We need our own drawout air circuit breaker, three poles, for the incomers and couplers of our low-voltage switchboards, about 3,000 a year. Its cradle stays bolted to the busbars. Electricians must be able to pull the breaker right out in front and lift it off, so the part they lift can't weigh more than 40 kg. It needs three positions: connected, test (control wires live, power parted) and disconnected. Nobody may be able to rack it with its contacts closed, or close it between positions.

It's for indoor use to IEC 60947-2: 690 V, 1600 A, 65 kA breaking and for one second, 12 kV impulse. It has to trip on overload, short circuit and earth fault even when the control supply is dead. Remote on and off run from 110 V DC and must still work at 85% of that. We also need two changeover contacts, 250 V 10 A, that show its state. One person charges it by hand in at most eight strokes, pulling no more than 150 N, and a 250 N heave mustn't break anything.

The compartment gives you 380 mm width, 480 mm height and 550 mm from the breaker's front to the end of its terminals, racked in. The floor has four M12 bolts at 192 x 210 mm (across x deep). The busbars are 50 mm wide, three phases at 85 mm, in two rows 110 and 215 mm above the floor. Each joint has two M12 bolts, 90 and 130 mm behind the rear floor bolts. The door cut-out is 224 x 335 mm, centred, with its lower edge 23 mm above the floor. Earth leads have M8 lugs.

# The design

**What a fault does to it**

65 kA can peak at 2.2 times that, 143 kA. Then the contacts try to blow apart, the breaker is pushed out of its cradle, and the trip latch must still let go under its highest load. In daily use the cases are 1600 A without overheating, and one person's arm on the handle. A 12 kV impulse asks for 14 mm of clearance.

**Choices that set the layout**

| Question | Taken | Set aside | Why |
|---|---|---|---|
| Coming fully out | Two-stage rails, 210 + 155 = 365 mm | One stage | Racked in, the stabs' tips lie 245 mm inside the cradle. One stage with the same 85 mm still engaged leaves them 35 mm inside; two bring them 120 mm clear |
| Staying in during a fault | Two hooks behind anchor plates | The racking screw | An estimated 5 kN on cranks 38 mm deep, over a 26 mm fork, puts 7 kN on the nut, 5 kN of it sideways. 16 mm from the nut, where a 4 mm pin crosses the 12 mm screw, that is 80 N m and about 1,100 MPa |
| Main contacts | Five fingers a pole | One solid contact | Repulsion goes with current squared, so one contact would see five times the total of five fingers |
| Trip shaft | Needle bearings | Plain journals | See the latch below |

**Carrying 1600 A, and staying shut at 143 kA**

Current runs from the terminal through a cluster of 20 sprung fingers to a 40 x 15 stab, the fixed contact, five contact fingers, 15 copper ropes and out the same way below. The contact fingers are narrowest at their spring notch: 5 x 8 x 12.5 = 500 mm², or 3.2 A/mm². The ropes have 15 x 35 = 525 mm², 3.0 A/mm².

Each contact spring gives 20.3 N/mm x 5 mm = 101 N. With levers of 24 and 36 mm that is 67 N at the contact. This alone won't hold against an estimated 270 N of repulsion, so the fingers pivot high, where the current's own loop presses them shut with an estimated 245 N. The margin is small and needs the type test.

The carrier swings 17.2°, which moves the contacts about 34 mm. The middle finger follows up the last 5 mm and the others 3.8 mm, so the smallest contact gap is about 27 mm, at the middle finger. It makes first and breaks last, so only it and its pad need tungsten-copper. The arc then climbs into sixteen splitter plates.

**A spring that closes, and a latch that lets go**

The closing spring works between about 0.63 and 1.8 kN over 20 mm: 24 J. Two cams charge it in 270°, six strokes of 45°. A toggle goes 2.5 mm past centre onto its stop and holds the contacts closed. The opening spring pulls 244 N when closed and 95 N when open. Hydraulic dampers stop the main shaft and the camshaft.

The trip latch rests on a 12 mm half-moon shaft. At 65 kA its nose carries an estimated 1,260 N, so friction takes 0.15 x 1,260 N x 6 mm = 1.1 N m. Plain 8 mm journals would add 0.8. The trip actuator has an estimated 1.8 N m left as the latch clears, so plain journals would stall it.

For tripping without a supply, each current sensor has two supply windings that charge a 24 V store. The actuator's plunger is held by a magnet and thrown by its own spring, so the store only has to cancel the magnet for 20 ms.

**Racking only when open**

An M12 screw turns 21 times and moves the breaker 50 mm through forks and cranks. Its lock wheel is 22 mm square. A lock plate blocks one side; a bar lowered by the closed contacts blocks the other. Pushing the lock plate in trips the breaker. Between positions an index lever keeps the plate in, and a tappet holds the trip shaft turned.

**What each family is made of**

| Pieces | Material | Process | What it asks of the shape |
|---|---|---|---|
| Case halves, rear base, carriers, chutes | BMC | Pressed | 0.5–2° draft, ribs, inserts |
| Cradle's pan, walls, beam and bridge | S235, 4 mm | Laser cut, folded | Open flanges |
| Left and right mechanism plates | S235, 5 mm | Laser cut, folded | Pivots reamed in one jig |
| Cams, ratchets with their pawls, latches | 16MnCr5 | Fine-blanked, case hardened | Flat profiles |
| Main shaft and levers | S355 | Turned, blanked or cut, welded | Pin holes reamed after welding |
| Terminals, stabs | Copper | Sawn, milled, silvered | Stock bar sections |
| Cluster fingers, 360,000 a year | Copper | Blanked, silvered | One profile |
| Carrier plates, spring bars | Stainless 304 | Blanked | Flat; carry no flux |
| Pole links | G10 laminate | Routed | Flat, insulating |
| Cover, relay case | PC-ABS V0 | Injection moulded | 3 and 2 mm walls |
| Control plug | PA6-GF30 V0 | Injection moulded | One cell per way |

Bought: dampers, needle bearings, hardened dowels, the magnet, microswitches, display, potentiometers, cable and fasteners.

**Order of assembly**

1. Rivet the rollers into the cradle's walls, weld the hook and anchor plates into the pan, then screw the cradle together with its base, clusters and rails.
2. Build the moving contacts with their load conductors and put them into the front case. Bolt the line conductors into the rear case, close the case, bolt up the load conductors, and add sensors and chutes.
3. Stack the mechanism on its left plate, add the right plate, then the main shaft from behind. Bolt it to the case and pin the pole links.
4. Add the closing coil, control plug, relay, racking drive and cover.
5. Lower the breaker onto the rails, rack it in and test.

**Check against the brief**

| Target | Verdict |
|---|---|
| 380 x 480 x 550 mm | Met: 340 x 430 x 487, over earth lugs and sealing eye |
| Floor bolts, busbars, M8 earth | Met |
| Door cut-out | Met: face 221 x 332, at least 1.2 mm free all round |
| Pulls right out | Met: 120 mm clear |
| 40 kg lifted | Estimate: case and poles 21, mechanism 10, racking 3, cover and relay 2 = 36 kg; to be weighed |
| 690 V, 1600 A | Temperature rise to be tested |
| 65 kA | Breaking and one second both to be type tested; 65 kA / 500 mm² = 130 A/mm² heats the contact fingers by about 130 K in that second, from 100 °C |
| 12 kV | 14 mm of clearance met. The rail tie passes right under the lower clusters, whose fronts can rock down 1.4 mm: a tie 14 mm thick, its middle 1 mm higher, would leave 14 - 1.4 = 12.6 mm there. At 12 mm thick and 1 mm lower it leaves 12.6 + 1 + 1 = 14.6 mm, but has about half the stiffness, so try that the rails keep in step; the impulse test must still decide |
| Trips with the supply dead | Provided for; to be tested with the relay's firmware, still to be written |
| Remote control at 85% | Closing coil gives an estimated 0.7 N m for 0.45 needed; shunt trip 38 N x 26 mm = 1.0 N m for about 0.3 without a fault current; to be tested |
| Changeover contacts | Met: two, rated 250 V 10 A |
| Eight strokes | Met: six |
| 150 N | 4 J a stroke over about 100 mm is 40 N on average; peak estimated at 100 N, to be tested |
| 250 N heave | 1.3 kN on a pawl, about 55 MPa on its tooth. Its stud governs: 1.3 kN x 3.3 mm on a 5 mm seat is about 350 MPa, so its 42CrMo4 must be quenched and tempered; whole drive to be tested |
| No racking when closed | Met: the wheel is stopped within about 5° |
| No closing between positions | Met: trip shaft held turned |
| Control live at test | Met: leaves touch from test to connected |
| Power parted at test | Stab tips stand about 14.6 mm short of the cluster fingers, for 14 mm asked; to be proved in the impulse test |

A weak spot still open: the ropes flex on radii of only about one to three diameters, because the pole rooms leave no more, so their life needs an endurance test; if strands break, the pole rooms must be deepened for wider loops. One I accept: charging is by hand only.

One I can't accept, a need missed: with the breaker out, live clusters are open to the front. The rear base has an insert for a safety shutter, but before release a shutter that closes over both rows as the breaker draws out must become standard, its drive and room still to be worked out. The model has no shutter yet.

design.py (build123d, millimetres) builds the pieces and their assembly, and ends with product, the parts list, where each made piece names the folder of its shop programs. Its other words: bodies: what moves as one, the first standing still; joins: how the copies of a body hold; joints: a tree, each at 0 in the pose drawn; stops: copies that meet at the end of a range; loops: pins that close a linkage; couples: gears, screws, belts and cables; followers: pushed along until they touch; springs: their two ends; cables: drawn only; order: each copy with the way it comes from, and how far; show: about six seconds of the product at work; stands: false if it is held, hung or bolted down; mounted: what a wall, door or bench holds; limbs: a latch, tab or flap that bends as part of its piece; yearly: how many are made in a year; spec: the ratings, loads, sizes and flows of such a product; drives: what moves each axis; tools: tool points with their payload; harnesses: wires and cables with their ends, holds and runs, cut to length. Part 1 of 9:

FILE: design.py
"""Drawout air circuit breaker, three poles, 1600 A, 690 V: closed, spring discharged, drawn out on its rails.

The breaker's datum is the middle of its face (x = 0, y = 0) over the cradle's underside (z = 0).
Pairs are (y, z) in the side view and (x, z) in the front view. The cradle's own y runs from its front edge.
"""

import math
from functools import cache

from build123d import *


# ---------------------------------------------------------------- plane geometry


def polar(centre, radius, angle):
    return (centre[0] + radius * math.cos(math.radians(angle)), centre[1] + radius * math.sin(math.radians(angle)))


def heading(a, b):
    return math.degrees(math.atan2(b[1] - a[1], b[0] - a[0]))


def swung(point, centre, angle):
    return polar(centre, math.dist(point, centre), heading(centre, point) + angle)


def aside(point, way, ahead, left):
    """The place so far ahead of a point along a heading, and so far to its left."""
    return polar(polar(point, ahead, way), left, way + 90)


def elbow(a, reach_a, b, reach_b, hand):
    """Where two links from a and b meet; hand 1 is left of the line from a to b."""
    span = math.dist(a, b)
    return polar(a, reach_a, heading(a, b) + hand * math.degrees(math.acos((span**2 + reach_a**2 - reach_b**2) / (2 * span * reach_a))))


def both(half):
    """A front outline from its right half, given from the bottom up."""
    return [*half, *[(-x, *rest) for x, *rest in reversed(half)]]


def rect(u0, u1, v0, v1, r=0):
    return [(u0, v0, r), (u1, v0, r), (u1, v1, r), (u0, v1, r)]


def around(centre, w, h, r=0):
    return rect(centre[0] - w / 2, centre[0] + w / 2, centre[1] - h / 2, centre[1] + h / 2, r)


def corners(points):
    """Each corner of an outline: its place, its radius, the heading into it and the turn that it makes."""
    for before, here, after in zip([points[-1], *points], points, [*points[1:], points[0]]):
        way = heading(before, here)
        yield here[:2], here[2] if len(here) > 2 else 0, way, (heading(here, after) - way + 180) % 360 - 180


def inset(points, by):
    """The outline moved inward all round."""
    hand = math.copysign(1, sum(turn for *_, turn in corners(points)))
    return [(*polar(at, hand * by / math.cos(math.radians(turn / 2)), way + turn / 2 + 90), r and r - by * hand * math.copysign(1, turn)) for at, r, way, turn in corners(points)]


# ---------------------------------------------------------------- general sizes
SIDES = (-1, 1)
ORIGIN = (0, 0)
DRAFT = 0.5
SLOPE = math.tan(math.radians(DRAFT))
PLAY = 0.2  # end play of levers and links
RUN = 0.05  # off a shaft that turns in a reamed hole
SLIP = 0.1  # off a seat for a blanked cam or wheel, or a headed stud
TIGHT = 0.03  # on a made pin that is pressed in, or off the reamed hole of a dowel
EDGE = 0.3  # chamfer on the ends of turned pieces
ROOT_R = 0.6  # inside corners of mouldings
QUENCH_R = 0.5  # inside corners that are hardened
CLEAR = {3: 3.4, 4: 4.5, 5: 5.5, 6: 6.6}  # machine screws that have no lock washer or jam nut go in with thread glue, but for those of the control terminals
WASHER, SMALL_WASHER, MID_WASHER, LARGE_WASHER = (6.4, 12, 1.6), (4.3, 9, 0.8), (5.3, 10, 1), (8.4, 16, 1.6)  # M6, M4, M5, M8
LOCK_WASHER, LARGE_LOCK_WASHER = (6.1, 11.8, 1.6), (8.1, 14.8, 2)  # M6, M8
NUT, JAM_NUT = {5: (8, 4.7), 6: (10, 5.2)}, {6: (10, 3), 8: (13, 4), 20: (24, 6)}  # across flats, high
CLINCH_NUT, CLINCH_SHANK = {3: (4.2, 6.3, 1.5), 4: (5.4, 7.9, 2)}, 0.9  # hole, outside, height
CLINCH_POST_D, COVER_POST_L, BOND_POST_D, BOND_POST_L = 7.1, 10, 8.7, 8  # self-clinching standoffs M5 and M6
SUNK_HEAD = 2.24  # diameters across a countersunk head, ISO 10642
INSERT = {4: (5.6, 8), 5: (7, 10), 6: (8, 10)}  # outside and length of the brass inserts
LONG_INSERT = (10, 20)  # M6, moulded in
DISC_SPRING = (6.2, 12.5, 0.7, 1)  # bore, outside, thickness, height
RIVET_SINK = 1  # depth of the countersink that a rivet is set flush in
RATED_AMPS, POLE_PITCH = 1600, 85
POLES = (-POLE_PITCH, 0, POLE_PITCH)
LINE_Z, LOAD_Z = 215, 110
LEVELS = (LINE_Z, LOAD_Z)
PORTS = [(x, z) for z in LEVELS for x in POLES]

# ---------------------------------------------------------------- cradle
CRADLE_Y, CRADLE_DEPTH, CRADLE_H = 445, 295, 430
WALL_X, SHEET, SILL_Z = 141.5, 4, 65.8  # from test to connected the rails' grips ride on the sills, so that the breaker does not nose down
WALL_OUT = WALL_X + SHEET
WALL_OUTLINE = [(8, 0), (233, 0), (233, 6, 2), (249, 6, 2), (249, 0), (CRADLE_DEPTH, 0, 2), (CRADLE_DEPTH, 346, 6), (168, 346, 6), (146, 384, 20), (132, CRADLE_H, 8),
                (0, CRADLE_H, 8), (0, 152, 2), (68, 152, 3), (68, SILL_Z, 3), (12, SILL_Z, 20), (0, SILL_Z - 2.5, 2), (0, 38, 2), (12, 38, 1.5), (12, 34, 1.5), (8, 34)]
WALL_WINDOWS = [rect(120, 207, 277, 326, 3), rect(60, 74, 248, 284, 6), rect(119, 124, 220, 266, 2), rect(60, 68, 396, 404, 1)]
LIFTING_EYE, LIFTING_EYE_D, WALL_HOLE, WALL_HOLE_D = (22, 410), 22, (13, 159), 5
FOOT_X, FOOT_H = 127, 34
PAN_FRONT, PAN_SIDE_H, PAN_REAR_H = 9, 27, 45
CRADLE_LABEL, CRADLE_LABEL_SIZE = (-11, 34), (76, 38)
MOUNT_D, MOUNT_HOLES = 14, [(s * 96, y) for s in SIDES for y in (35, 245)]
LUG_Y, LUG_W, LUG_OUT, LUG_Z, LUG_HOLE = 30, 36, 24.5, 38, 16
PAN_SCREW_Y, PAN_SCREW_Z, PAN_SCREW_STEP = (LUG_Y, 266), 17, 9
PAN_SCREWS = [(y + s * PAN_SCREW_STEP, PAN_SCREW_Z) for y in PAN_SCREW_Y for s in SIDES]
BEAM_Y, BEAM_Z, BEAM_SCREWS, BARRIER_HOLE_Z = 268, (248, 290), [(278, 258), (278, 280)], 282
BRIDGE_FRONT, BRIDGE_Y, BRIDGE_Z, BRIDGE_SCREWS = 40, 73, (360.5, 429), [(52, 380), (52, 415)]  # it has no lip below the terminal block, so that the case passes under it
WALL_SCREWS = [*PAN_SCREWS[2:], *BEAM_SCREWS, *BRIDGE_SCREWS]  # flush with the walls
HOOK_X, HOOK_T, HOOK_TENON = 97, 6, (110, 138)
ANCHOR_X, ANCHOR_Y, ANCHOR_TENON = 112.5, (102, 250), (150, 178)
EARTH_X, EARTH_Y, EARTH_W, EARTH_T, EARTH_RISE = -50, 144, 48, 1.5, 1.5  # conducts like 58 mm2 of copper
EARTH_ROOT, EARTH_CREST, EARTH_TIP, EARTH_BEND = -12, (-70, -78), -88, 1.6  # its tongue, and the degrees that it gives
EARTH_SCREWS = [(EARTH_X + s * 12, EARTH_Y) for s in SIDES]

# ---------------------------------------------------------------- rails
RAIL_T, RAIL_PLAY = 4, 0.5  # to each flange of a roller
OUTER_X, OUTER_Y, OUTER_Z = 134.5, (286, 530), (46, 195)
OUTER_TRAVEL, INNER_TRAVEL = 210, 155
INNER_X = OUTER_X - PLAY - 2 - RAIL_T
TREAD_D, TREAD_FLANGE, TREAD_START = 16, 21, WALL_X - OUTER_X - RAIL_T - RAIL_PLAY
TREAD_END = TREAD_START + RAIL_T + 2 * RAIL_PLAY
RAIL_ROLLER_W, STUD_D = TREAD_END + 1.5, 10
STUDS = [(y, z) for z in (OUTER_Z[0] - TREAD_D / 2, OUTER_Z[1] + TREAD_D / 2 + PLAY) for y in (21, 79, 150, 220)]
RAIL_STOP, RAIL_STOP_D, RAIL_HOLE, RAIL_HOLE_D = (76, 147), 8, (297, 157), 6
RAIL_PIN_D, RAIL_PINS = 10, [(302, 119), (360, 119)]
RAIL_STUD = (8, STUD_D - SLIP, RAIL_ROLLER_W + PLAY, 14, 2.7)  # shank, shoulder and its length, head and its height
RAIL_PIN = (8, RAIL_PIN_D - SLIP, OUTER_X + PLAY - INNER_X, 22, 2)
SLIDE_ROLLER_D, SLIDE_FLANGE = 18, (24, 2)
HOLD_DOWN, HOLD_DOWN_T = (370, 412, 183.7, 192), 6  # over the case's ledge, once the inner rails are in
CATCH_Z, CATCH_W, CATCH_T, CATCH_ROOT, CATCH_SCREWS = 175, 20, 0.6, 116, [(124, -5), (124, 5)]
CATCH_TIP, CATCH_CREST, CATCH_BEND = OUTER_Y[1] - CRADLE_Y, 4.1, 3.2  # the rail bends it back by so many degrees
RAIL_STRIP = (288, 490, 56, 64)
GRIP_Y, GRIP_Z, GRIP_X = 126, (66, 150), 147
LEDGE_Z, NOTCH_Z, NOTCHES = 168, 159, [(170, 206), (257, 297)]
NOTCH_LEAD, CENTRING_Z = 2, (148, 154)  # lead-ins of the notches and of the rear lugs
SPOOL, SPOOL_D, SPOOL_NECK, SPOOL_THREAD, SPOOL_RELIEF = (150, 158.5), 16, 10, 9, (4.6, 2)  # the locating studs
SPOOL_GROOVE, SPOOL_END, SPOOL_LEAD = (INNER_X - 0.3, INNER_X + RAIL_T + 0.3), OUTER_X - 0.3, 0.8
INNER_REAR, RAIL_TIE, TIE_D, TIE_SPIGOT = 370, (503, 58), 12, 10  # the tie passes between the hook plates and the live clusters

# ---------------------------------------------------------------- rear base, terminals and finger clusters
BASE_HALF, BASE_Z, BASE_Y = 126, (25, 270), (281, 288)
BASE_SCREWS = [(x, z) for x in (-105, 0, 105) for z in (34, 260)]
BASE_SLEEVE, BASE_SLEEVE_WALL, BASE_POCKETS = (272, 314), 9, [(48, 159), (166, 246)]
BARRIER_T, BARRIER_Z, BARRIER_Y = 6, (72, 255), 222
BASE_RIB, BASE_RIB_Y = (0, sum(LEVELS) / 2), 269  # its insert is for a safety shutter
TERMINAL_W, TERMINAL_NECK, TERMINAL_Y, TERMINAL_KEY_Y, TERMINAL_KEY_D = 50, 42, (255, 395), 300, 8
BAR_HOLE, BAR_HOLES = 13.5, (20, 60)  # bar end 50: M12 bolts, from the end
BAR_W, BAR_T, TERMINAL_EDGE, CHEEK_THREAD = 40, 15, 1.5, 12
JAW_Y, JAW_SPAN, JAW_T, JAW_PITCH, JAW_COUNT, JAW_BACK, JAW_PIN_Z, JAW_PIN_D = 249, 14, 4, 4.1, 10, 20.5, 14.5, 4
CHEEK_T, CHEEK_SCREWS, CHEEK_ROCK, CHEEK_GAP = 2, (JAW_Y + JAW_SPAN, 275), 0.6, 19  # the cluster rocks on its front screws, and follows a stab that is 1.4 high or low
CHEEK_BUSH, CHEEK_FLANGE = (7, CHEEK_T + PLAY), (10, 3)
COMB_T, COMB_Z, COMB_TAB, COMB_FREE = 0.8, 23, 5, 3  # its leaves are bent 3 degrees further than they sit: 40 N a finger
SPRING_BAR_W, SPRING_BAR_T, SPRING_BAR_Z = 10, 3, COMB_Z + COMB_T / 2

# ---------------------------------------------------------------- control terminals
WAY_PITCH = 8.5
WAYS = [-87 + WAY_PITCH * k for k in range(25)]
WIRED = (2, 3, 6, 7, 8, 11, 12, 13, 14, 15, 17, 18)  # relay supply, left auxiliary, shunt trip, right auxiliary, closing coil
WIRE_COLOURS = {8: "red", 11: "blue", 13: "yellow"}
BLOCK_HALF, BLOCK_FRONT, BLOCK_WALL_Y, BLOCK_WALL, BLOCK_PILOT = 134.3, 25, 31, 3, 14
TUNNEL_Z = (362.5, 373)
STRIP_W, STRIP_T, STRIP_Z, STRIP_SCREWS = 6, 1.5, 371, (408, 421)
BAY_FRONT, BAY_Z, CLAMP_WASHER = 20, 402, (6, 0.8)  # the bays are deep enough for a wire to pass over the upper screw
BLOCK_SCREWS, BLOCK_RIBS, BLOCK_RIB_T = [(x, 392) for x in (-WAYS[-2], WAYS[10], WAYS[-2])], [x + WAY_PITCH / 2 for x in WAYS[1:22:5]], 1.2
GUARD_SCREWS, MARKER_SCREWS = [(s * 129, 419) for s in SIDES], [(s * 129, 388) for s in SIDES]
MARKER_Z, MARKER_T, NETWORK_BLANK = (375, 401), 1.5, (-104, 418.5)
VISOR_Z, VISOR_Y = (381.5, 383.3), 1
PLUG_HALF, PLUG_Y, PLUG_Z, PLUG_WALL = 133, (66, 103), (359, 380), 2.5
PLUG_SCREWS, HOOD_SCREWS, HOOD_Y = [(s * 65, 349) for s in SIDES], [(s * 128, 364.5) for s in SIDES], 56
NETWORK_X, NETWORK_SLOT, NETWORK_CELL, NETWORK_PITCH = -107, (28, 6), (4.4, 8), 5.9
HOOD_PEG_D, HOOD_PEGS = 3, [(x, 375) for x, _ in HOOD_SCREWS]
LEAF_W, LEAF_T, LEAF_Z, LEAF_Y, LEAF_RISE = 4.8, 0.5, 367.5, (77, 146), 1.6
TAB_L, TAB_LEAD, TAB_DETENT, TAB_DETENT_D = 6.2, 0.9, 3.2, 1.4  # each leaf's tail is a push-on tab 4.8 x 0.5, IEC 61210
PLUG_BACK, LEAF_BARB, LEAF_SHOULDER = 3, 0.3, 0.6  # the wall that holds the leaves, and what stands out on each side of it
LEAF_ROOT, LEAF_TIP, LEAF_BEND = 125, 150, 4.5  # the tongue that rises off its tooth, and the degrees that it gives

# ---------------------------------------------------------------- front cover
FACE_HALF, FACE_Z, SHOULDER_Y, COVER_Y, COVER_WALL = 110, (25, 356), 56, 110, 3
SKIRT = both([(124.5, 22, 2), (124.5, 52, 2), (119, 55, 1), (119, 161, 1), (133, 161, 2), (133, 184, 2), (125, 184, 1), (125, 200, 2), (119, 204, 1), (119, 268, 2),
              (133.5, 293, 2), (133.5, 358.5, 2)])
SKIRT_ROOM = [(x, z, 1.5) for x, z, _ in inset(SKIRT, COVER_WALL)]
NOSE = rect(-FACE_HALF - 0.5, FACE_HALF + 0.5, FACE_Z[0] - 0.5, FACE_Z[1] + 0.5, 2)  # at the shoulder
COVER_RIB_T, COVER_RIB_Y, COVER_RIBS_X = 1.8, 8, (-42.5, 58)
COVER_RIBS_Z = [(71.5, -109, 80), (125, -109, 80), (200, -42.5, 80), (290, -42.5, 109), (322, -42.5, 109)]  # height, from, to
PANEL_EDGE, PANEL_RISE = -39, 3
COVER_SCREWS_TOP, COVER_SCREWS_LOW, COVER_SINK, COVER_SEAT = [(s * 122.5, 346) for s in SIDES], [(s * 116.5, 44) for s in SIDES], 3, 2
COVER_POSTS = [[(113.5, 337, 8), (132.5, 337, 4), (132.5, 357.5, 4), (113.5, 357.5, 6)], [(109, 36.5, 6), (123.5, 36.5, 4), (123.5, 51.5, 4), (116.5, 55.5, 4), (109, 49, 6)]]
POCKET_X, POCKET_Z, POCKET_DEPTH, FINGER_RECESS, POCKET_SILL = (81, 107), (55, 275), 44, 25, 70
OFF_BUTTON, ON_BUTTON, BUTTON_SIZE, BUTTON_BEVEL, BUTTON_FLOOR = (-4.5, 243.5), (39.5, 243.5), (25, 29), 1.5, 3.5
FLAG_WINDOWS, FLAG_WINDOW = [(-3, 162), (37.5, 162)], (27, 14)
KNOCK_OUTS = [((-28.5, 274), 14, 14), ((-75, 83), 27, 13), ((-75, 48), 38, 38), ((-75, 48), 28, 28)]  # for a key lock, a counter and two sizes of cylinder lock
KNOCK_SLOT, KNOCK_BRIDGE = 1.5, 2.5
STAPLE, STAPLE_SIZE, STAPLE_OUT, STAPLE_WALL = (OFF_BUTTON[0], 220), (14, 7), 8, 2.5  # for the padlock of a button guard
STAPLE_RIBS, STAPLE_RIB = [(STAPLE[0] + s * 4.5, 211) for s in SIDES], (2, 7, 0.8)
GUARD_HOLE, GUARD_HOLE_D = ((OFF_BUTTON[0] + ON_BUTTON[0]) / 2, 242), 3
LABEL, LABEL_SIZE, FILM = (21.5, 92.5), (73, 71), 0.3
NAME_LABEL, NAME_SIZE = (13.5, 333.5), (66, 24)
RACKING_FIELD, SERIAL_LABEL, SERIAL_SIZE, ACCESSORY_LABEL, ACCESSORY_SIZE = rect(-15, 107, 30, 52, 1), (-58, 163), (24, 12), (28, 273), (50, 160)

# ---------------------------------------------------------------- trip relay
RELAY_X, RELAY_W, RELAY_Z, RELAY_Y, RELAY_WALL = -76, 56, (174, 348), (-PANEL_RISE, 46), 2
RELAY_MID = (RELAY_X, sum(RELAY_Z) / 2)
BOARD_Y, BOARD_T, BOARD_SIZE = 8, 1.6, (50, 167)
BOARD_SCREWS, RELAY_EARS = [(-76, 339.5), (-58, 274), (-94, 243), (-56, 196)], [(-44, 335), (-44, 205), (-95, 170)]
DISPLAY, DISPLAY_WINDOW = (RELAY_X, 317), (48, 27)
KEY_D, KEYS = 6.4, [(RELAY_X + 13.5 * (k - 1.5), 292) for k in range(4)]
DIAL_D, DIALS = 6, [*[(x, z) for z in (254, 240.5, 227, 206.5) for x in (-73.5, -58.5)], (-73.5, 188)]
TEST_SOCKET, TEST_SOCKET_SIZE, RESET_KEY, RESET_KEY_D = (-88.5, 188), (10, 7), (-58.5, 188), 3.6
OVERLAY, SETTING_T, LID_HINGE, LID_PIN_D = 0.5, 1.2, (-6, 266), 2
SETTING_SCREWS = [(RELAY_X + s * 21.5, 183) for s in SIDES]
LID_FRONT, LID_T, LID_Z, LID_KNUCKLE_X, LID_KNUCKLE_D = -6.5, 1.5, (177.5, 262), (19.3, 24.3), 5
SEAL_EYE, SEAL_EYE_D, LID_NOTCH_Z = (-9.5, LID_HINGE[1]), 2.5, 258
SNAP_W, SNAP_T, SNAP_Y, SNAP_BARB, SNAP_LEAD = 6, 1, 3, 0.6, 2  # the lid's tongue, and where its barb catches
SUPPLY_PLUG, ACTUATOR_PLUG, SENSOR_PLUGS = (-94.5, 200.5), (-91, 259), [(-60, z) for z in (243, 232, 221)]
DIAL_SWING, DIAL_STEPS, TICK_R, ENGRAVED = 270, 10, (4.1, 5.3), 0.3
TICKS = [[polar(at, r, 90 + DIAL_SWING * (k / (DIAL_STEPS - 1) - 0.5)) for r in TICK_R] for at in DIALS for k in range(DIAL_STEPS)]
FIELD_LINES = [[(RELAY_X + s * 24, z) for s in SIDES] for z in (218, 197)]

# ---------------------------------------------------------------- pole case
PARTING, CASE_REAR, SHROUD_Y = 205, 270, 290
CASE_HALF, CASE_Z = 120, (74, 359)
SIDE_RIBS = [(CASE_HALF + out, z + up) for z in (91, 100) for out, up in ((0, 0), (3, 1), (3, 5), (0, 6))]
CASE = both([(CASE_HALF, CASE_Z[0]), *SIDE_RIBS, (CASE_HALF, LEDGE_Z), (132.5, LEDGE_Z), (132.5, 183), (126, 184),
             (126, 200), (CASE_HALF, 204), (CASE_HALF, 268), (134, 293), (134, CASE_Z[1])])
CASE_RECESS = both([(113, 60), (113, 299), (127, 299), (127, 338), (115, 338), (115, 352), (72, 352), (72, 342), (58, 342), (58, 352)])
GUSSETS, GUSSET_X, GUSSET_Z = [(COVER_Y, 115), (135, 158), (PARTING, 242)], (CASE_HALF - 1, 140), (266, 293)  # under the chutes' overhang
SIDE_POCKETS = [rect(s * GUSSET_X[0], s * GUSSET_X[1], *GUSSET_Z) for s in SIDES]
MOUNT_Y, FRONT_WALL, REAR_WALL = 150, (156, 163), 262
SHELF_Z, CHUTE_HALF, POLE_HALF, WELL_HALF = 298, 37.5, 28, 22
POLE_FLOOR, PEDESTAL_Z = 87, (125, 146)
POLE_ROOM = both([(POLE_HALF, POLE_FLOOR), *[(x, PEDESTAL_Z[0]) for x in (POLE_HALF, WELL_HALF)], *[(x, PEDESTAL_Z[1]) for x in (WELL_HALF, POLE_HALF)], (POLE_HALF, SHELF_Z + 2)])
CHUTE_ROOMS = [rect(x - CHUTE_HALF, x + CHUTE_HALF, SHELF_Z, CASE_Z[1] + 10) for x in POLES]
GAP_X, GAP_Z, BOLT_SEAT_Y = (35, 50), (81, 290), 215  # hollows between the poles
TONGUE_X, TONGUE_Z, TONGUE_W, TONGUE_H = 31, 84, 2, 3
PEG_D, PEGS = 6, [(s * 128, 325) for s in SIDES]
SEAT_X, SEAT_Z, RIB_T, RIBS_LOW, RIBS_HIGH = (35, 52), (104, 341), 5, (110, 138, 165), (255, 283, 311)
LINK_SLOT, LEVER_RECESS, LEVER_RECESS_Y = rect(-5.5, 5.5, 183, 221, 1), rect(-10, 10, 202, 222, 1), 160.2
SHUTTER_HALF, SHUTTER_T, SHUTTER_Z, SHUTTER_WINDOW = 11.5, 1.5, (-38, 24), 18.2  # heights from the top of its window
LIP_X, LIP_Z, LIP_T, SHUTTER_TRAVEL = (9, 15), (188, 200), 1.8, 15.5  # the lips that keep each shutter on the wall
PIN_HANDS, PIN_RECESS, PIN_RECESS_Y = tuple(zip(POLES, (-1, 1, 1))), (-32.5, 12, 174, 223), 158  # lets the link's pin in
CHUTE_NOTCH, CHUTE_BOSS = (24, 58), (32, 62, 333, 354)  # width, reach from the parting, and heights
CASE_BOLTS = [(s * POLE_PITCH / 2, z) for s in SIDES for z in (96, 180, 280)]
LEDGE_BOLTS, TOP_BOLTS = [[(s * x, z) for s in SIDES] for x, z in ((123.5, 174.5), (127, 306))]  # outside the outer poles
CASE_NUT_Y, TOP_NUT_Y, LEDGE_STUD = 163, 158, 180  # the floors of the nuts' pockets, and the length of the studs through the ledges
CASE_SIDE_SCREWS, SIDE_PAD = [(184, 81), (232, 81)], 12
SPOOL_SEAT = CASE_HALF - 1  # a spot face in the drafted wall
SPOOL_FLATS = (13, SPOOL_SEAT, SPOOL_SEAT + 6)  # for a spanner
REAR_LUG = [(118, CENTRING_Z[0]), (INNER_X - 3, CENTRING_Z[0]), (INNER_X - PLAY, CENTRING_Z[1]), (INNER_X - PLAY, NOTCH_Z), (131.5, NOTCH_Z), (131.5, LEDGE_Z + 2), (118, LEDGE_Z + 2)]
PULSE_BOARDS, PULSE_Y, PULSE_SIZE = [(85, z) for z in (321.5, 282.5)], 139, (52, 37)  # of the shunt trip and the closing coil
PULSE_SCREWS, PULSE_PLUGS = [(s * 21.5, 0) for s in SIDES], [(-9, 12.5), (7, 12.5)]  # the command's plug, then the coil's
ALL_PULSE_SCREWS = [(x + u, z + v) for x, z in PULSE_BOARDS for u, v in PULSE_SCREWS]
SHROUD_X, SHROUD_Z = (29, 34), (149, 265)

# ---------------------------------------------------------------- current sensors
SENSOR_OUTLINE = both([(24.5, -36, 3), (24.5, -27.5, 1), (34, -27.5, 4), (34, 27.5, 4), (24.5, 27.5, 1), (24.5, 36, 3)])
SENSOR_DEPTH, SENSOR_WALL, SENSOR_SLEEVE, SENSOR_WINDOW, POTTING_LEVEL = 35, 2, (45.2, 20.2, 2.4), (BAR_W + 1.6, BAR_T + 1.6, 0.8), 0.5
SENSOR_EAR, SENSOR_EAR_T, SENSOR_SCREWS = (20, 33.5, 22, 37.5), 3, [(s * 29, 32) for s in SIDES]
ALL_SENSOR_SCREWS = [(x + u, LOAD_Z + v) for x in POLES for u, v in SENSOR_SCREWS]
SUPPLY_Y, SUPPLY_Z, CORE_STACK, CORE_LEG, CORE_BACK = 13, 22, 6, 5, (23, 31)
SUPPLY_EYE, SUPPLY_L, SUPPLY_BUILD, SUPPLY_FLANGE = (CORE_STACK + 2.4, CORE_LEG + 2.4), 40.8, 7.7, 1.3
SUPPLY_OUTSIDE = [size + 2 * SUPPLY_BUILD for size in SUPPLY_EYE]
SUPPLY_COILS, SENSOR_CORES = [Pos(0, SUPPLY_Y, s * SUPPLY_Z) for s in SIDES], [Pos(0, SUPPLY_Y) * Rot(Y=90 - 90 * s) for s in SIDES]
FORMER_EYE, FORMER_W, FORMER_T, MEASURING_BUILD = (48.4, 23.4, 3.5), 5.6, 5.4, 1
MEASURING_Y = SENSOR_DEPTH - SENSOR_WALL - FORMER_T / 2 - MEASURING_BUILD  # it lies on the housing's floor
MEASURING_ENDS, MEASURING_ENDS_D = (0, -(FORMER_EYE[1] + FORMER_W) / 2), 1.5
SUPPLY_WINDING, MEASURING_WINDING = (1100, 0.5), (900, 0.25)  # turns and wire: at 1600 A, two of the first give 0.73 A and the second 0.17 V

# ---------------------------------------------------------------- contacts and arc chutes
BLOCK_Y, BLOCK_H, STAB_TIP, STAB_LEAD, STAB_ANGLE = REAR_WALL - BAR_T, {LINE_Z: 32, LOAD_Z: 44}, 325, 1.5, 15
BLOCK_TOP, RUNNER_T, RUNNER_SCREW = LINE_Z + BAR_T / 2 + BLOCK_H[LINE_Z], 2, 9
BLOCK_BOLTS = {z: [(s * 11, z + rise) for s in SIDES] for z, rise in ((LINE_Z, 15), (LOAD_Z, 43.5))}
CONDUCTOR_BOLTS = [(x + u, v) for x, z in PORTS for u, v in BLOCK_BOLTS[z]]
PAD_T, TIP_T, CONTACT_Z = 3, 2, 243
CONTACT_Y = BLOCK_Y - PAD_T
FINGER_T, FINGER_Y, FINGER_TAIL, FINGER_PIN, FINGER_SEAT_Y = 8, (224, 238), 168, 10, 225.5
TAIL_Y, ROPE_LOOP = 246, (237, 117)  # the ropes hang in loops about this point
ROPES = [(227, 23, (255, LOAD_Z - BAR_T / 2), 55), (235, 15, (BLOCK_Y, LOAD_Z - 3.5), 40), (243, 7, (BLOCK_Y, LOAD_Z + 6), 50)]  # place on the finger, radius, end on the load conductor, heading there
FINGERS = [8.5 * (k - 2) for k in range(5)]
CARRIER_PIVOT, FINGER_PIVOT, CARRIER_EYE = (PARTING, 135), (231, 207), (199, 193)  # the fingers pivot so high that a fault current's loop presses them shut
CARRIER_BACK, CARRIER_HEAD, CARRIER_HALF, CARRIER_PIN, POLE_PIN_L = (198.5, 208), (222, 242), 21.4, 10, 55
CARRIER_PLATE_T, CARRIER_TIE, TIE_PIN, EYE_PIN, EYE_D, POLE_LINK_T = 5, (PARTING, 157), 8, 16, 26, 10
WIPE, ARCING_WIPE = 6, 8  # degrees of a finger on its pin: 3.8 mm at the contact, and 5 for the middle one, which makes first and breaks last
WIPES = [WIPE if x else ARCING_WIPE for x in FINGERS]
PAD_H, ARCING_PAD_W = 14, 9
CONTACT_SPRING_Z, CONTACT_SEAT_Y = 231, 204
CHUTE_Y, CHUTE_Z, CHUTE_WALL = (164, 246), (SHELF_Z + 0.4, 358), 3.5
CHUTE_SCREWS, CHUTE_SEAT, CHUTE_LUG, CHUTE_LUG_W = [PARTING + s * 51 for s in SIDES], 346, 7, 22
CHUTE_NOTCHES = [rect(x - CHUTE_NOTCH[0] / 2, x + CHUTE_NOTCH[0] / 2, CHUTE_SEAT - 0.1, CASE_Z[1] + 8) for x in POLES]
CHUTE_BOSSES = [rect(x - CHUTE_BOSS[0] / 2, x + CHUTE_BOSS[0] / 2, *CHUTE_BOSS[2:]) for x in POLES]
CHUTE_PIN, CHUTE_PINS = (2.4, 3, 6), [(PARTING + s * 25, 346.5) for s in SIDES]  # they hold the stack in its shell
SPLITTER_T, SPLITTER_PITCH, SPLITTER_Z, SPLITTER_TABS = 2, 4.2, (300, 342), [(304, 312), (324, 332)]
HORN_Y, *SPLITTERS = [PARTING + SPLITTER_PITCH * k for k in range(-8, 9)]
HORN_W, HORN_KNEE, HORN_TIP = 14, 281, (198, 270)
LINER_X, LINER_T, LINER_TOP = 30.5, 1.5, 352
VENT_T = CHUTE_Z[1] - CHUTE_WALL - 1 - LINER_TOP
VENTS, VENT_WINDOW, VENT_SLOT, VENT_PITCH, VENT_ROWS = [(s * 15, k * 18.5) for s in SIDES for k in SIDES], (25, 33), (24, 4), 6.8, 5  # 1,850 mm2 open

# ---------------------------------------------------------------- mechanism
PLATE_X, PLATE_T, OUTER_PLATE_X, OUTER_PLATE_T = 30, 5, 72, 4
PLATE_OUT, OUTER_PLATE_OUT = PLATE_X + PLATE_T, OUTER_PLATE_X + OUTER_PLATE_T
PLATE_FEET, FOOT_BOLT_X, PLATE_FOOT_H = (114, 328), 46, 24
FOOT_BOLTS = [(s * FOOT_BOLT_X, z) for s in SIDES for z in PLATE_FEET]
SPACERS = [(132, 76), (138, 168), (34, 301), (104, 302)]
STANDOFFS = SPACERS[:3]
STANDOFF_FLATS = (10, PLATE_OUT + 4, PLATE_OUT + 12)  # for a spanner
BAR_GUIDE, ARM_STOP, OPENING_ANCHOR, TOP_TIE = SPACERS
PIN_D, SPIGOT_D = 12, 10  # frame pins and release shafts
LINK_T, TWIN_T, LINK_W, LINK_PIN = 6, 4, 16, 8
TWIN_X, SHAFT_LEVER_X = LINK_T / 2 + PLAY, POLE_LINK_T / 2 + PLAY

MAIN, MAIN_D, MAIN_HALF, MAIN_SWING = (130, 225), 22, 111.5, 54
MAIN_ARM, DRIVE_ANGLE, POLE_ARM, POLE_ANGLE = 26, 268, 25, -31  # open, the drive link still pushes 9 mm on the closing side of the shaft
DRIVE_PIN, POLE_PIN = polar(MAIN, MAIN_ARM, DRIVE_ANGLE), polar(MAIN, POLE_ARM, POLE_ANGLE)
POLE_LINK = math.dist(POLE_PIN, CARRIER_EYE)
BEARING_W, BEARING_BOLT, BEARING_HALF, BEARING_FRONT = 12, 17, 23, 2 * MAIN[0] - MOUNT_Y
BEARING_BOLTS = [(s * POLE_PITCH / 2, MAIN[1] + k * BEARING_BOLT) for s in SIDES for k in SIDES]
END_BEARING_X, END_BOLT, END_EAR, END_BOSS, BUSH_FLANGE = 100.3, 28, 14, (17.5, 20), (26, 1)
END_BOLTS = [(s * (END_BEARING_X + BEARING_W / 2), MAIN[1] + k * END_BOLT) for s in SIDES for k in SIDES]

LATCH_PIVOT, LATCH_RIM, LATCH_SWING, LATCH_REST = (82, 263), 24, 42, 1  # reset, its heel lies on the top spacer and its nose 1 mm off the trip shaft
LATCH_PIN, TOGGLE_LINK, PAST_CENTRE = polar(LATCH_PIVOT, 38, 225), 37, 2.5
TOGGLE_ANGLE = heading(LATCH_PIN, DRIVE_PIN) + math.degrees(math.asin(PAST_CENTRE / TOGGLE_LINK))
KNEE = polar(LATCH_PIN, TOGGLE_LINK, TOGGLE_ANGLE)
DRIVE_LINK = math.dist(KNEE, DRIVE_PIN)
TOGGLE_STOP = polar(KNEE, (LINK_W + PIN_D) / 2, TOGGLE_ANGLE + 90)
PUSH_PIN = polar(polar(LATCH_PIN, 35, TOGGLE_ANGLE), 13.5, TOGGLE_ANGLE - 90)
HEEL_D, HEEL_REACH = 9, 42
LATCH_HEEL = swung(elbow(LATCH_PIVOT, HEEL_REACH, TOP_TIE, (HEEL_D + PIN_D) / 2, -1), LATCH_PIVOT, -LATCH_REST)

TRIP_SHAFT, CLOSE_SHAFT, FLAG_SHAFT = (35, 230), (35, 207), (35, 160)
BITE, HALF_MOON = 5.5, 1  # degrees by which a release shaft overlaps its latch; depth of its flat past the axis
PADDLE_X, PADDLE_SCREW_X, PADDLE_T, PADDLE_SEAT, PADDLE_H, PADDLE_ROOFS = (5.5, 23.5), 9.5, 2, 3, 33, (13, 32)
PADDLE_GAP, PADDLE_FOOT, PADDLE_TOE = 8, 14.5, (-21, -14)  # beside the toggle, under the trip shaft, and before it
TAPPET_X, TAPPET_T, TAPPET_Y, TAPPET_LIFT, TAPPET_PIN = 12, 2, 20, 3, (10, 41)
COIL_Y, COIL_AXIS, COIL_STROKE, COIL_EARS = 61, 14, 5.5, [(-16, 46), (16, 46)]
YOKE_T, YOKE_W, YOKE_Y = 3, 26, (2, 41)
BOBBIN_L, BOBBIN_D, BOBBIN_FLANGE, BOBBIN_END = YOKE_Y[1] - YOKE_Y[0] - 2 * YOKE_T - PLAY, 14, 21, 2.2
CORE_SPIGOT, CORE_L, PLUNGER_D, PLUNGER_L, PUSHER_D, PUSHER_HEAD, PUSHER_SEAT = 7, 9, 10.8, 29, 3, 5.5, 8
PLUNGER_Y = YOKE_Y[0] + YOKE_T + CORE_L + COIL_STROKE
GUIDE_TUBE = (PLUNGER_D + PLAY, 12, YOKE_Y[1] - YOKE_Y[0] - YOKE_T)  # bore, outside, length
RELEASE_WINDING = (110, 1300, 0.25)  # volts, turns, wire: 5,650 ampere-turns pull with 45 N at the full gap, and with 38 at 85% of the voltage
ACTUATOR_Y, ACTUATOR_STROKE, ACTUATOR_YOKE, ACTUATOR_SCREWS = 64, 6, (31, 76), [(0, 43), (0, 58)]
ACTUATOR_Z, PADDLE_HEEL, FREE_RUN = TRIP_SHAFT[1] + PADDLE_H + 1, 35, 0.5
NOSE_PIN, NOSE_PIN_Y = (5, 70), TRIP_SHAFT[1] - PADDLE_FOOT + PADDLE_T + FREE_RUN - ACTUATOR_Z
ACTUATOR_FLANGE, FLANGE_Y, ARMATURE_D, ACTUATOR_BOBBIN_D, ACTUATOR_CORE_L, MAGNET = 20, (15.5, 18), 12.8, 16, 15, (18, 3)
ACTUATOR_TUBE = (ARMATURE_D + PLAY, 14, GUIDE_TUBE[2])
MAGNET_Y = ACTUATOR_YOKE[1] - YOKE_T - MAGNET[1]
POLE_FACE, POLE_LAND = MAGNET_Y - ACTUATOR_CORE_L, (10, 1)
ACTUATOR_WINDING = (24, 800, 0.25)  # 1,170 ampere-turns against the magnet bring its hold from 120 N down to under 10
RESET_PIN, RESET_PIN_L = (ACTUATOR_Y, ACTUATOR_Z + FLANGE_Y[0] - ACTUATOR_STROKE - 2), 10
PLUNGER_STOP = (ACTUATOR_Y - 7.5, RESET_PIN[1])  # under the plunger's flange
RESET_PEG, RESET_PEG_L, RESET_LEVER_X, RESET_LEVER_T, SLEEVE_D = polar(LATCH_PIVOT, 20, -22), 32, PLAY - PLATE_X, 3, 14
BUTTON_TRAVEL, BUTTON_STEM, STEM_D, BUTTON_BAR_Y, BRACKET_T, BRACKET_SCREW = 6, (-6.5, 8.5), 4, 20, 2, (34, 184)
BUTTON_STEMS = [(x + s * BUTTON_STEM[0], z + s * BUTTON_STEM[1]) for s, (x, z) in ((1, OFF_BUTTON), (-1, ON_BUTTON))]
FLAG_R, FLAG_CRANK, FLAG_LINK_X, FLAG_LINK_T = 29, polar(FLAG_SHAFT, 28, 77), -27, 1.5
STATE_WEB, STATE_HUB, FLAG_WEB_T = -20.5, (PLAY - PLATE_X, TAPPET_X - PLAY), 2.5
TAPPET_SLEEVE = (PIN_D + 1, PIN_D + 4, PLATE_X - TAPPET_X - TAPPET_T - PLAY)
CHARGE_PIVOT, CHARGE_FLAG_X, CHARGE_HUB, CHARGE_SWING = (95, FLAG_WINDOWS[1][1]), (23, 52), 12, 8.5

NEEDLE_BEARING_BORE = 8  # shaft diameter, inside the needles
NEEDLE_BEARING_OD = 12  # outside diameter, once pressed in
NEEDLE_BEARING_L = 8  # width
NEEDLE_BEARING_NEEDLE = 1.5  # needle diameter
NEEDLE_BEARING_N = 15  # needles
NEEDLE_BEARING_WALL = 0.5  # cup wall
NEEDLE_X, NEEDLE_SEAT, NEEDLE_JOURNAL = PLATE_OUT - NEEDLE_BEARING_L, 11.98, 7.99  # HK0808 in an N6 seat, on an h6 journal

MICROSWITCH_L = 27.8  # body length
MICROSWITCH_H = 15.9  # body height
MICROSWITCH_T = 10.3  # body thickness
MICROSWITCH_HOLE = 3.1  # mounting holes
MICROSWITCH_HX = 22.2  # holes' distance along the body
MICROSWITCH_HY = 10.3  # holes' distance across the body
MICROSWITCH_PLUNGER = 6.3  # plunger's place along the body, from its middle
MICROSWITCH_FREE = 10.75  # plunger's top above the body's middle, free
MICROSWITCH_TAB = 4.8  # width of the push-on terminals
MICROSWITCH_TAB_T = 0.5  # terminals' thickness
MICROSWITCH_TAB_L = 8  # terminals' length
SWITCH_FLAT, SWITCH_FLAT_X = 9.1, (19, 31)
SWITCH_AT = (MAIN[0] - MICROSWITCH_PLUNGER, MAIN[1] + SWITCH_FLAT + MICROSWITCH_FREE)
SWITCH_SCREWS = [(SWITCH_AT[0] + s * MICROSWITCH_HX / 2, SWITCH_AT[1] + s * MICROSWITCH_HY / 2) for s in SIDES]
SWITCH_TABS = [((SWITCH_AT[0] - 9, SWITCH_AT[1] + MICROSWITCH_H / 2), 90), *[((SWITCH_AT[0] + MICROSWITCH_L / 2, SWITCH_AT[1] + up), 0) for up in (1.5, -4.5)]]  # root and heading

CAMSHAFT, CAM_X, CAM_T, CAM_BASE = (52, 98), 22.8, 6, 15
CAM_SEAT, JOURNAL_D, HANDLE_D = 22, 18, 14  # each seat's flats are as far apart as the next diameter
ARM_PIVOT, ARM_X, ARM_T, ARM_SWING, ROLLER_D = (132, 135), 18, 4, 22, 20
ARM_ROLLER = elbow(CAMSHAFT, CAM_BASE + ROLLER_D / 2, ARM_PIVOT, 81, -1)
CAM_LIFT = (0, 0.3, 1.5, 3.5, 5.6, 7.6, 9.5, 11.2, 12.8, 14.2, 15.6, 16.9, 18.1, 19.2, 20.3, 21.3, 22.1, 22.3, 21.5, 19, 13.5, 7.5, 3, 0.7)  # degrees of the arm, at even steps of the cam
ROLLER_STUD = (9, PIN_D - RUN, CAM_T + 2 * PLAY, 16, 1.4)
SPRING_PIN, SPRING_ROLLER_D, SPRING_ANCHOR, ARM_PIN_D = (84, 180), 18, (86, 43.5), 10
HEAD_SEAT, FOOT_SEAT, FOOT_GUIDE, FOOT_PIN, SPRING_ROD, VENT_D = 6, 14, 78, 8.5, 14, 3
HEAD_SPIGOT, HEAD_ROD, FOOT_BORE_END = 6, 72, 26
CAGE_SCREW, CAGE_THREAD, CAGE_SPARE = (6, 40, 10, 4.5), (5, 9.5), 0.3  # shoulder and head of an ISO 7379 screw
SPRING_SEAT_D, SPRING_SPIGOT, FOOT_FLATS = 35, 21, (10, -10, 10)
SPRING_ANGLE = heading(SPRING_ANCHOR, swung(SPRING_PIN, ARM_PIVOT, ARM_SWING / 2))
HEAD_FREE, HEAD_CHARGED = [math.dist(SPRING_ANCHOR, pin) * math.cos(math.radians(heading(SPRING_ANCHOR, pin) - SPRING_ANGLE)) - SPRING_ROLLER_D / 2
                           for pin in (SPRING_PIN, swung(SPRING_PIN, ARM_PIVOT, ARM_SWING))]
HEAD_FACE = polar(SPRING_ANCHOR, HEAD_FREE, SPRING_ANGLE)
FRAME_PINS = [ARM_PIVOT, LATCH_PIVOT, TOGGLE_STOP, *[polar(SPRING_ANCHOR, FOOT_PIN, SPRING_ANGLE + s * 90) for s in SIDES]]

TEETH, TOOTH_TIP, TOOTH_ROOT, TOOTH_R, MISSING_TEETH, WHEEL_T = 24, 30, 26, 0.5, (4, 5, 6), 6
HOLD_WHEEL_X, DRIVE_WHEEL_X = OUTER_PLATE_X - PLAY - WHEEL_T, 85
LEVER_X, LEVER_T = DRIVE_WHEEL_X + WHEEL_T + PLAY, 5
CAM_END = PLATE_X - 1.1
DAMPER_X, DAMPER_Y = -61.5, (87.5, 65)  # the opening damper, then the camshaft's
BRAKE_X = (DAMPER_X - CAM_T / 2, DAMPER_X + CAM_T / 2)

CAMSHAFT_FLATS = [(HANDLE_D, BRAKE_X[0] - PLAY, BRAKE_X[1]), (JOURNAL_D, -CAM_END, -CAM_X), (JOURNAL_D, CAM_X, CAM_END), (HANDLE_D, HOLD_WHEEL_X, LEVER_X)]
STROKES, STROKE, LOST_MOTION = 6, 45, 10
CHARGED, HANDLE_SWING = STROKES * STROKE, STROKE + LOST_MOTION
HOLD_PAWL, DRIVE_PAWL = 25, -40  # where the tips stand on their wheels: with the play of the flats, each drops in with 4 degrees to spare
HOLD_PAWL_LIFT, DRIVE_PAWL_LIFT = -3.5, -6.5
PAWL_R, PAWL_SPAN, PAWL_EAR = 38, 40, 12
PAWL_PIVOT = polar(ORIGIN, PAWL_R, -PAWL_SPAN)
LATCH_ROLLER_R, LATCH_ROLLER_D, LATCH_ROLLER_REST = 20, 10, 170
LATCH_ROLLER = polar(CAMSHAFT, LATCH_ROLLER_R, LATCH_ROLLER_REST - CHARGED)
CLOSE_LATCH_X, CLOSE_LATCH_T, CLOSE_LATCH_FRONT, UNLOADED = 60, 5, 21, 5  # until the roller loads it, the closing latch stands off its shaft by so many degrees
LATCH_EYES = [polar(FLAG_SHAFT, 50, 0), polar(FLAG_SHAFT, 38, 0), (62.5, CLOSE_SHAFT[1])]  # when loaded
CLOSE_LATCH_EAR, FLAG_PIN, READY_PIN, CLOSE_LATCH_STOP = [swung(at, FLAG_SHAFT, UNLOADED) for at in (*LATCH_EYES, (CLOSE_LATCH_FRONT - 2, 192))]
TRIP_MOON = (heading(LATCH_PIVOT, TRIP_SHAFT) + BITE + math.degrees(math.asin(2 * HALF_MOON / PIN_D)), -4, 4)  # the side that stays, and from where to where
CLOSE_MOON = (heading(FLAG_SHAFT, CLOSE_SHAFT) + BITE + math.degrees(math.asin(2 * HALF_MOON / SPIGOT_D)), CLOSE_LATCH_X - 0.4, CLOSE_LATCH_X + CLOSE_LATCH_T + 1)
HANDLE_STOP_R, HANDLE_STOP_ANGLE, HANDLE_STOP_D = 38, 68, 10
HANDLE_STOP = polar(CAMSHAFT, HANDLE_STOP_R, HANDLE_STOP_ANGLE)
HANDLE_STUD = (8, 14, LEVER_X - PLAY - OUTER_PLATE_OUT, HANDLE_STOP_D, LEVER_T)
HANDLE_X, HANDLE_TOP, HUB_R, HANDLE_WALL, GRIP_PINS = (82, 104), 248, 35, 2.5, [(13, 222), (25, 152)]
GRIP_SKIN, GRIP_REAR, GRIP_PIN_D = [(0, HANDLE_TOP, 4), (0, 162, 12), (23, 112), (70, 112), (70, HANDLE_TOP + 1.5)], 48, 4
POST_D, POST_L, SHORT_POST, LONG_POST, POST_NECK, NECK_D, NECK_W, EAR_R = 4, 16, 12, 25, 2.5, 2.8, 1.4, 4.5
STUD_SEAT, STUD_JOURNAL, WHEEL_SLEEVE_D = 5, 6, 24
HOOK_EYE, HOOK_BRIDGE = 3, 2  # in sheet, a hook goes round the bridge between two holes
HOOK_EYES = [s * (HOOK_EYE + HOOK_BRIDGE) / 2 for s in SIDES]
OPENING_X, OPENING_NECK, OPENING_WIRE = 67.7, 9, 2.5

RELEASE_X, RELEASE_T, RELEASE_FLATS, ROCKER_X, ROCKER_HUB, LONG_DOWEL = 55.6, 3, 9, 43.2, 14, 28
RELEASE_PIVOT, RELEASE_TOOTH, TOOTH_W, TOOTH_GAP = (38, 229), (62, 195), 2.5, 0.4
RELEASE_WAY = heading(RELEASE_PIVOT, RELEASE_TOOTH)
RELEASE_EAR, RELEASE_STOP = [aside(RELEASE_TOOTH, RELEASE_WAY, *at) for at in ((-14, -20), (5, 6 + POST_D / 2))]
READY_FACE, READY_EYE = LATCH_EYES[2][0] - POST_D / 2 - 0.7, (44.5, 221)
READY_LIFT = heading(RELEASE_PIVOT, READY_PIN) + math.degrees(math.acos((READY_FACE + POST_D / 2 - RELEASE_PIVOT[0]) / math.dist(RELEASE_PIVOT, READY_PIN)))

DAMPER_D = 20  # body thread
DAMPER_PITCH = 1.5  # its pitch
DAMPER_L = 79  # body length
DAMPER_THREAD = (3, 71)  # from the body's face
DAMPER_STROKE = 12.5  # stroke
DAMPER_ROD = 6.3  # rod diameter
DAMPER_CAP = 15  # button diameter
DAMPER_CH = 7  # button height
DAMPER_REACH = 22.5  # from the body's face to the free button's
DAMPED = (11.5, 10.7)  # how far the rods are pushed in, with the contacts open and with the spring discharged
DAMPER_NOSE, DAMPER_NOSE_D, DAMPER_LEVER_T = (88.5, 245), 14, 8  # with the contacts open
BRAKE_PIVOT, BRAKE_NOSE, BRAKE_NOSE_D, BRAKE_POST_D = (118, 127), (DAMPER_Y[1], 132), 16, 16
BRAKE_DROP = (0, -0.9, -0.6, 0.5, 2.3, 4.3, 6.3, 8.3, 10, 11.1, *[11.5] * 10, 11.3, 9.7, 6.5, 2.7)  # degrees of the brake lever, at even steps of its cam
DAMPER_Z = [nose[1] + d / 2 + DAMPER_REACH - used for nose, d, used in zip((DAMPER_NOSE, BRAKE_NOSE), (DAMPER_NOSE_D, BRAKE_NOSE_D), DAMPED)]
DAMPER_BLOCK, DAMPER_BLOCK_Z, DAMPER_SCREWS, DAMPER_TAP = (40, 32, 35), (249, 146), [(10, 7.5), (10, 27.5)], 16
ALL_DAMPER_SCREWS = [*[(y + u, z + v) for y, z in zip(DAMPER_Y, DAMPER_BLOCK_Z) for u, v in DAMPER_SCREWS], BRAKE_PIVOT]

# wire, outside, active coils, free length, fitted length
CLOSING_SPRING = (6, 34, 10, 118, HEAD_FREE - HEAD_SEAT - FOOT_SEAT)
OPENING_SPRING = (OPENING_WIRE, 14.2, 36, 114, math.dist(DRIVE_PIN, OPENING_ANCHOR) + (LINK_PIN + OPENING_NECK) / 2 + OPENING_WIRE)  # 250 N closed, 100 open; 4.5 N m on the trip latch as it resets the actuator, which takes 2.9
CONTACT_SPRING = (1.5, 8, 9, 26.5, FINGER_SEAT_Y - CONTACT_SEAT_Y)
INDEX_SPRING = (0.6, 7, 4, 15, 10)
ACTUATOR_SPRING = (1.6, 17, 4.5, 34.2, ACTUATOR_YOKE[0] - FLANGE_Y[1])  # 86 N; still 1.8 N m on the trip shaft as the latch clears, which takes up to 1.3 at 65 kA
LATCH_SPRING = (1, 8, 20, 33, 46)  # 0.42 N m at the end of the trip latch's reset, against a drag of 0.2
RETURN_SPRING = (0.7, 6, 21, 26, 34)
BUTTON_SPRING = (0.6, 8, 6, 22, BUTTON_BAR_Y - BUTTON_FLOOR)
HANDLE_SPRING, HANDLE_SPRING_X = (2, 28, 2.4), 77.5  # wire, mean diameter, pitch
RESET_SPRING, RESET_SPRING_X, RESET_WIND = (2.8, 18.2, 3), -6, 62  # wound up so many degrees: 2 N m
HOOK_R = RETURN_SPRING[1] / 2 - RETURN_SPRING[0]
ROUND_POST, ROUND_BRIDGE = [RETURN_SPRING[0] / 2 + reach for reach in (NECK_D / 2, HOOK_R - math.sqrt(HOOK_R**2 - HOOK_BRIDGE**2 / 4))]
RETURN_SPAN, BRIDGE_SPAN = [RETURN_SPRING[4] - ROUND_POST - reach for reach in (ROUND_POST, ROUND_BRIDGE)]
RESET_X, CLOSE_SPRING_X, HOLD_SPRING_X, DRIVE_SPRING_X = LONG_POST - POST_NECK - PLATE_OUT, 68.5, 62.3, 79.2
HOLD_PIVOT, DRIVE_PIVOT = [polar(CAMSHAFT, PAWL_R, tip - PAWL_SPAN) for tip in (HOLD_PAWL, DRIVE_PAWL)]
HOLD_EAR, DRIVE_EAR = polar(HOLD_PIVOT, PAWL_EAR, HOLD_PAWL + HOLD_PAWL_LIFT), polar(DRIVE_PIVOT, PAWL_EAR, DRIVE_PAWL + DRIVE_PAWL_LIFT)
HOLD_POST, DRIVE_POST = polar(HOLD_EAR, RETURN_SPAN, HOLD_PAWL + 90), polar(DRIVE_EAR, RETURN_SPAN, DRIVE_PAWL + 90)
RESET_EAR, ROUND_LATCH_POST = (104, 264), (LATCH_SPRING[0] + NECK_D) / 2
RESET_POST = polar(RESET_EAR, LATCH_SPRING[4] - 2 * ROUND_LATCH_POST, 108)
READY_EAR = swung(READY_EYE, RELEASE_PIVOT, READY_LIFT)
CLOSE_LATCH_POST, READY_POST, CLOSE_POST = [polar(ear, RETURN_SPAN, way) for ear, way in ((CLOSE_LATCH_EAR, 90), (READY_EAR, 86), (RELEASE_EAR, -25))]
TRIP_SPRING_X, RELEASE_SPRING_X, READY_SPRING_X, PADDLE_EYE = -19, 45, PLATE_X + SHORT_POST - POST_NECK, 6
TRIP_POST = (TRIP_SHAFT[0] + PADDLE_EYE, TRIP_SHAFT[1] + PADDLE_H - PADDLE_T + BRIDGE_SPAN)

# ---------------------------------------------------------------- racking drive
PORT, PORT_D, FRAME_T = (41, 41), 14, 3
SCREW_D, SCREW_PITCH, SCREW_Y, SCREW_EDGE, SCREW_SOCKET = 12, 1.75, (2, 256), 1, (6, 9)
THREAD_Y = (185, SCREW_Y[1])
RACK_SHAFT, RACK_D, RACK_JOURNAL = (215, 60), 16, 12
RACK_TURNS, TEST_TURNS, NUT_DROP = 21, 10, RACK_SHAFT[1] - PORT[1]
NUT_TRAVEL = RACK_TURNS * SCREW_PITCH
RACK_SWING = 2 * math.degrees(math.atan(NUT_TRAVEL / 2 / NUT_DROP))
CRANK_R, CRANK_ANGLE, CRANK_X, CRANK_T = 40, -20, 89, 6
CRANK_PIN = polar(RACK_SHAFT, CRANK_R, CRANK_ANGLE)
RACK_TRAVEL = CRANK_PIN[0] - polar(RACK_SHAFT, CRANK_R, CRANK_ANGLE - RACK_SWING)[0]
NUT_AT, NUT_SIZE, FORK_T = (RACK_SHAFT[0] + NUT_TRAVEL / 2, PORT[1]), (28, 20, 20), 4
FLOOR_Z, FLOOR_REAR, FLOOR_SCREWS = 16, 178, [(135, 32), (165, 32)]
APRON_HALF, APRON_Y, APRON_TOP = CRANK_X - 3, 258, 66
LEG_Y, LEG_X, LEG_TOP = (112, 166), (11, 60), 60
LOCK_WHEEL, LOCK_WHEEL_Y, LOCK_T, LOCK_TRAVEL = 22, (126, 130), 2, 6
LOCK_PIN_SHANK, LOCK_PIN_L = 3, 22
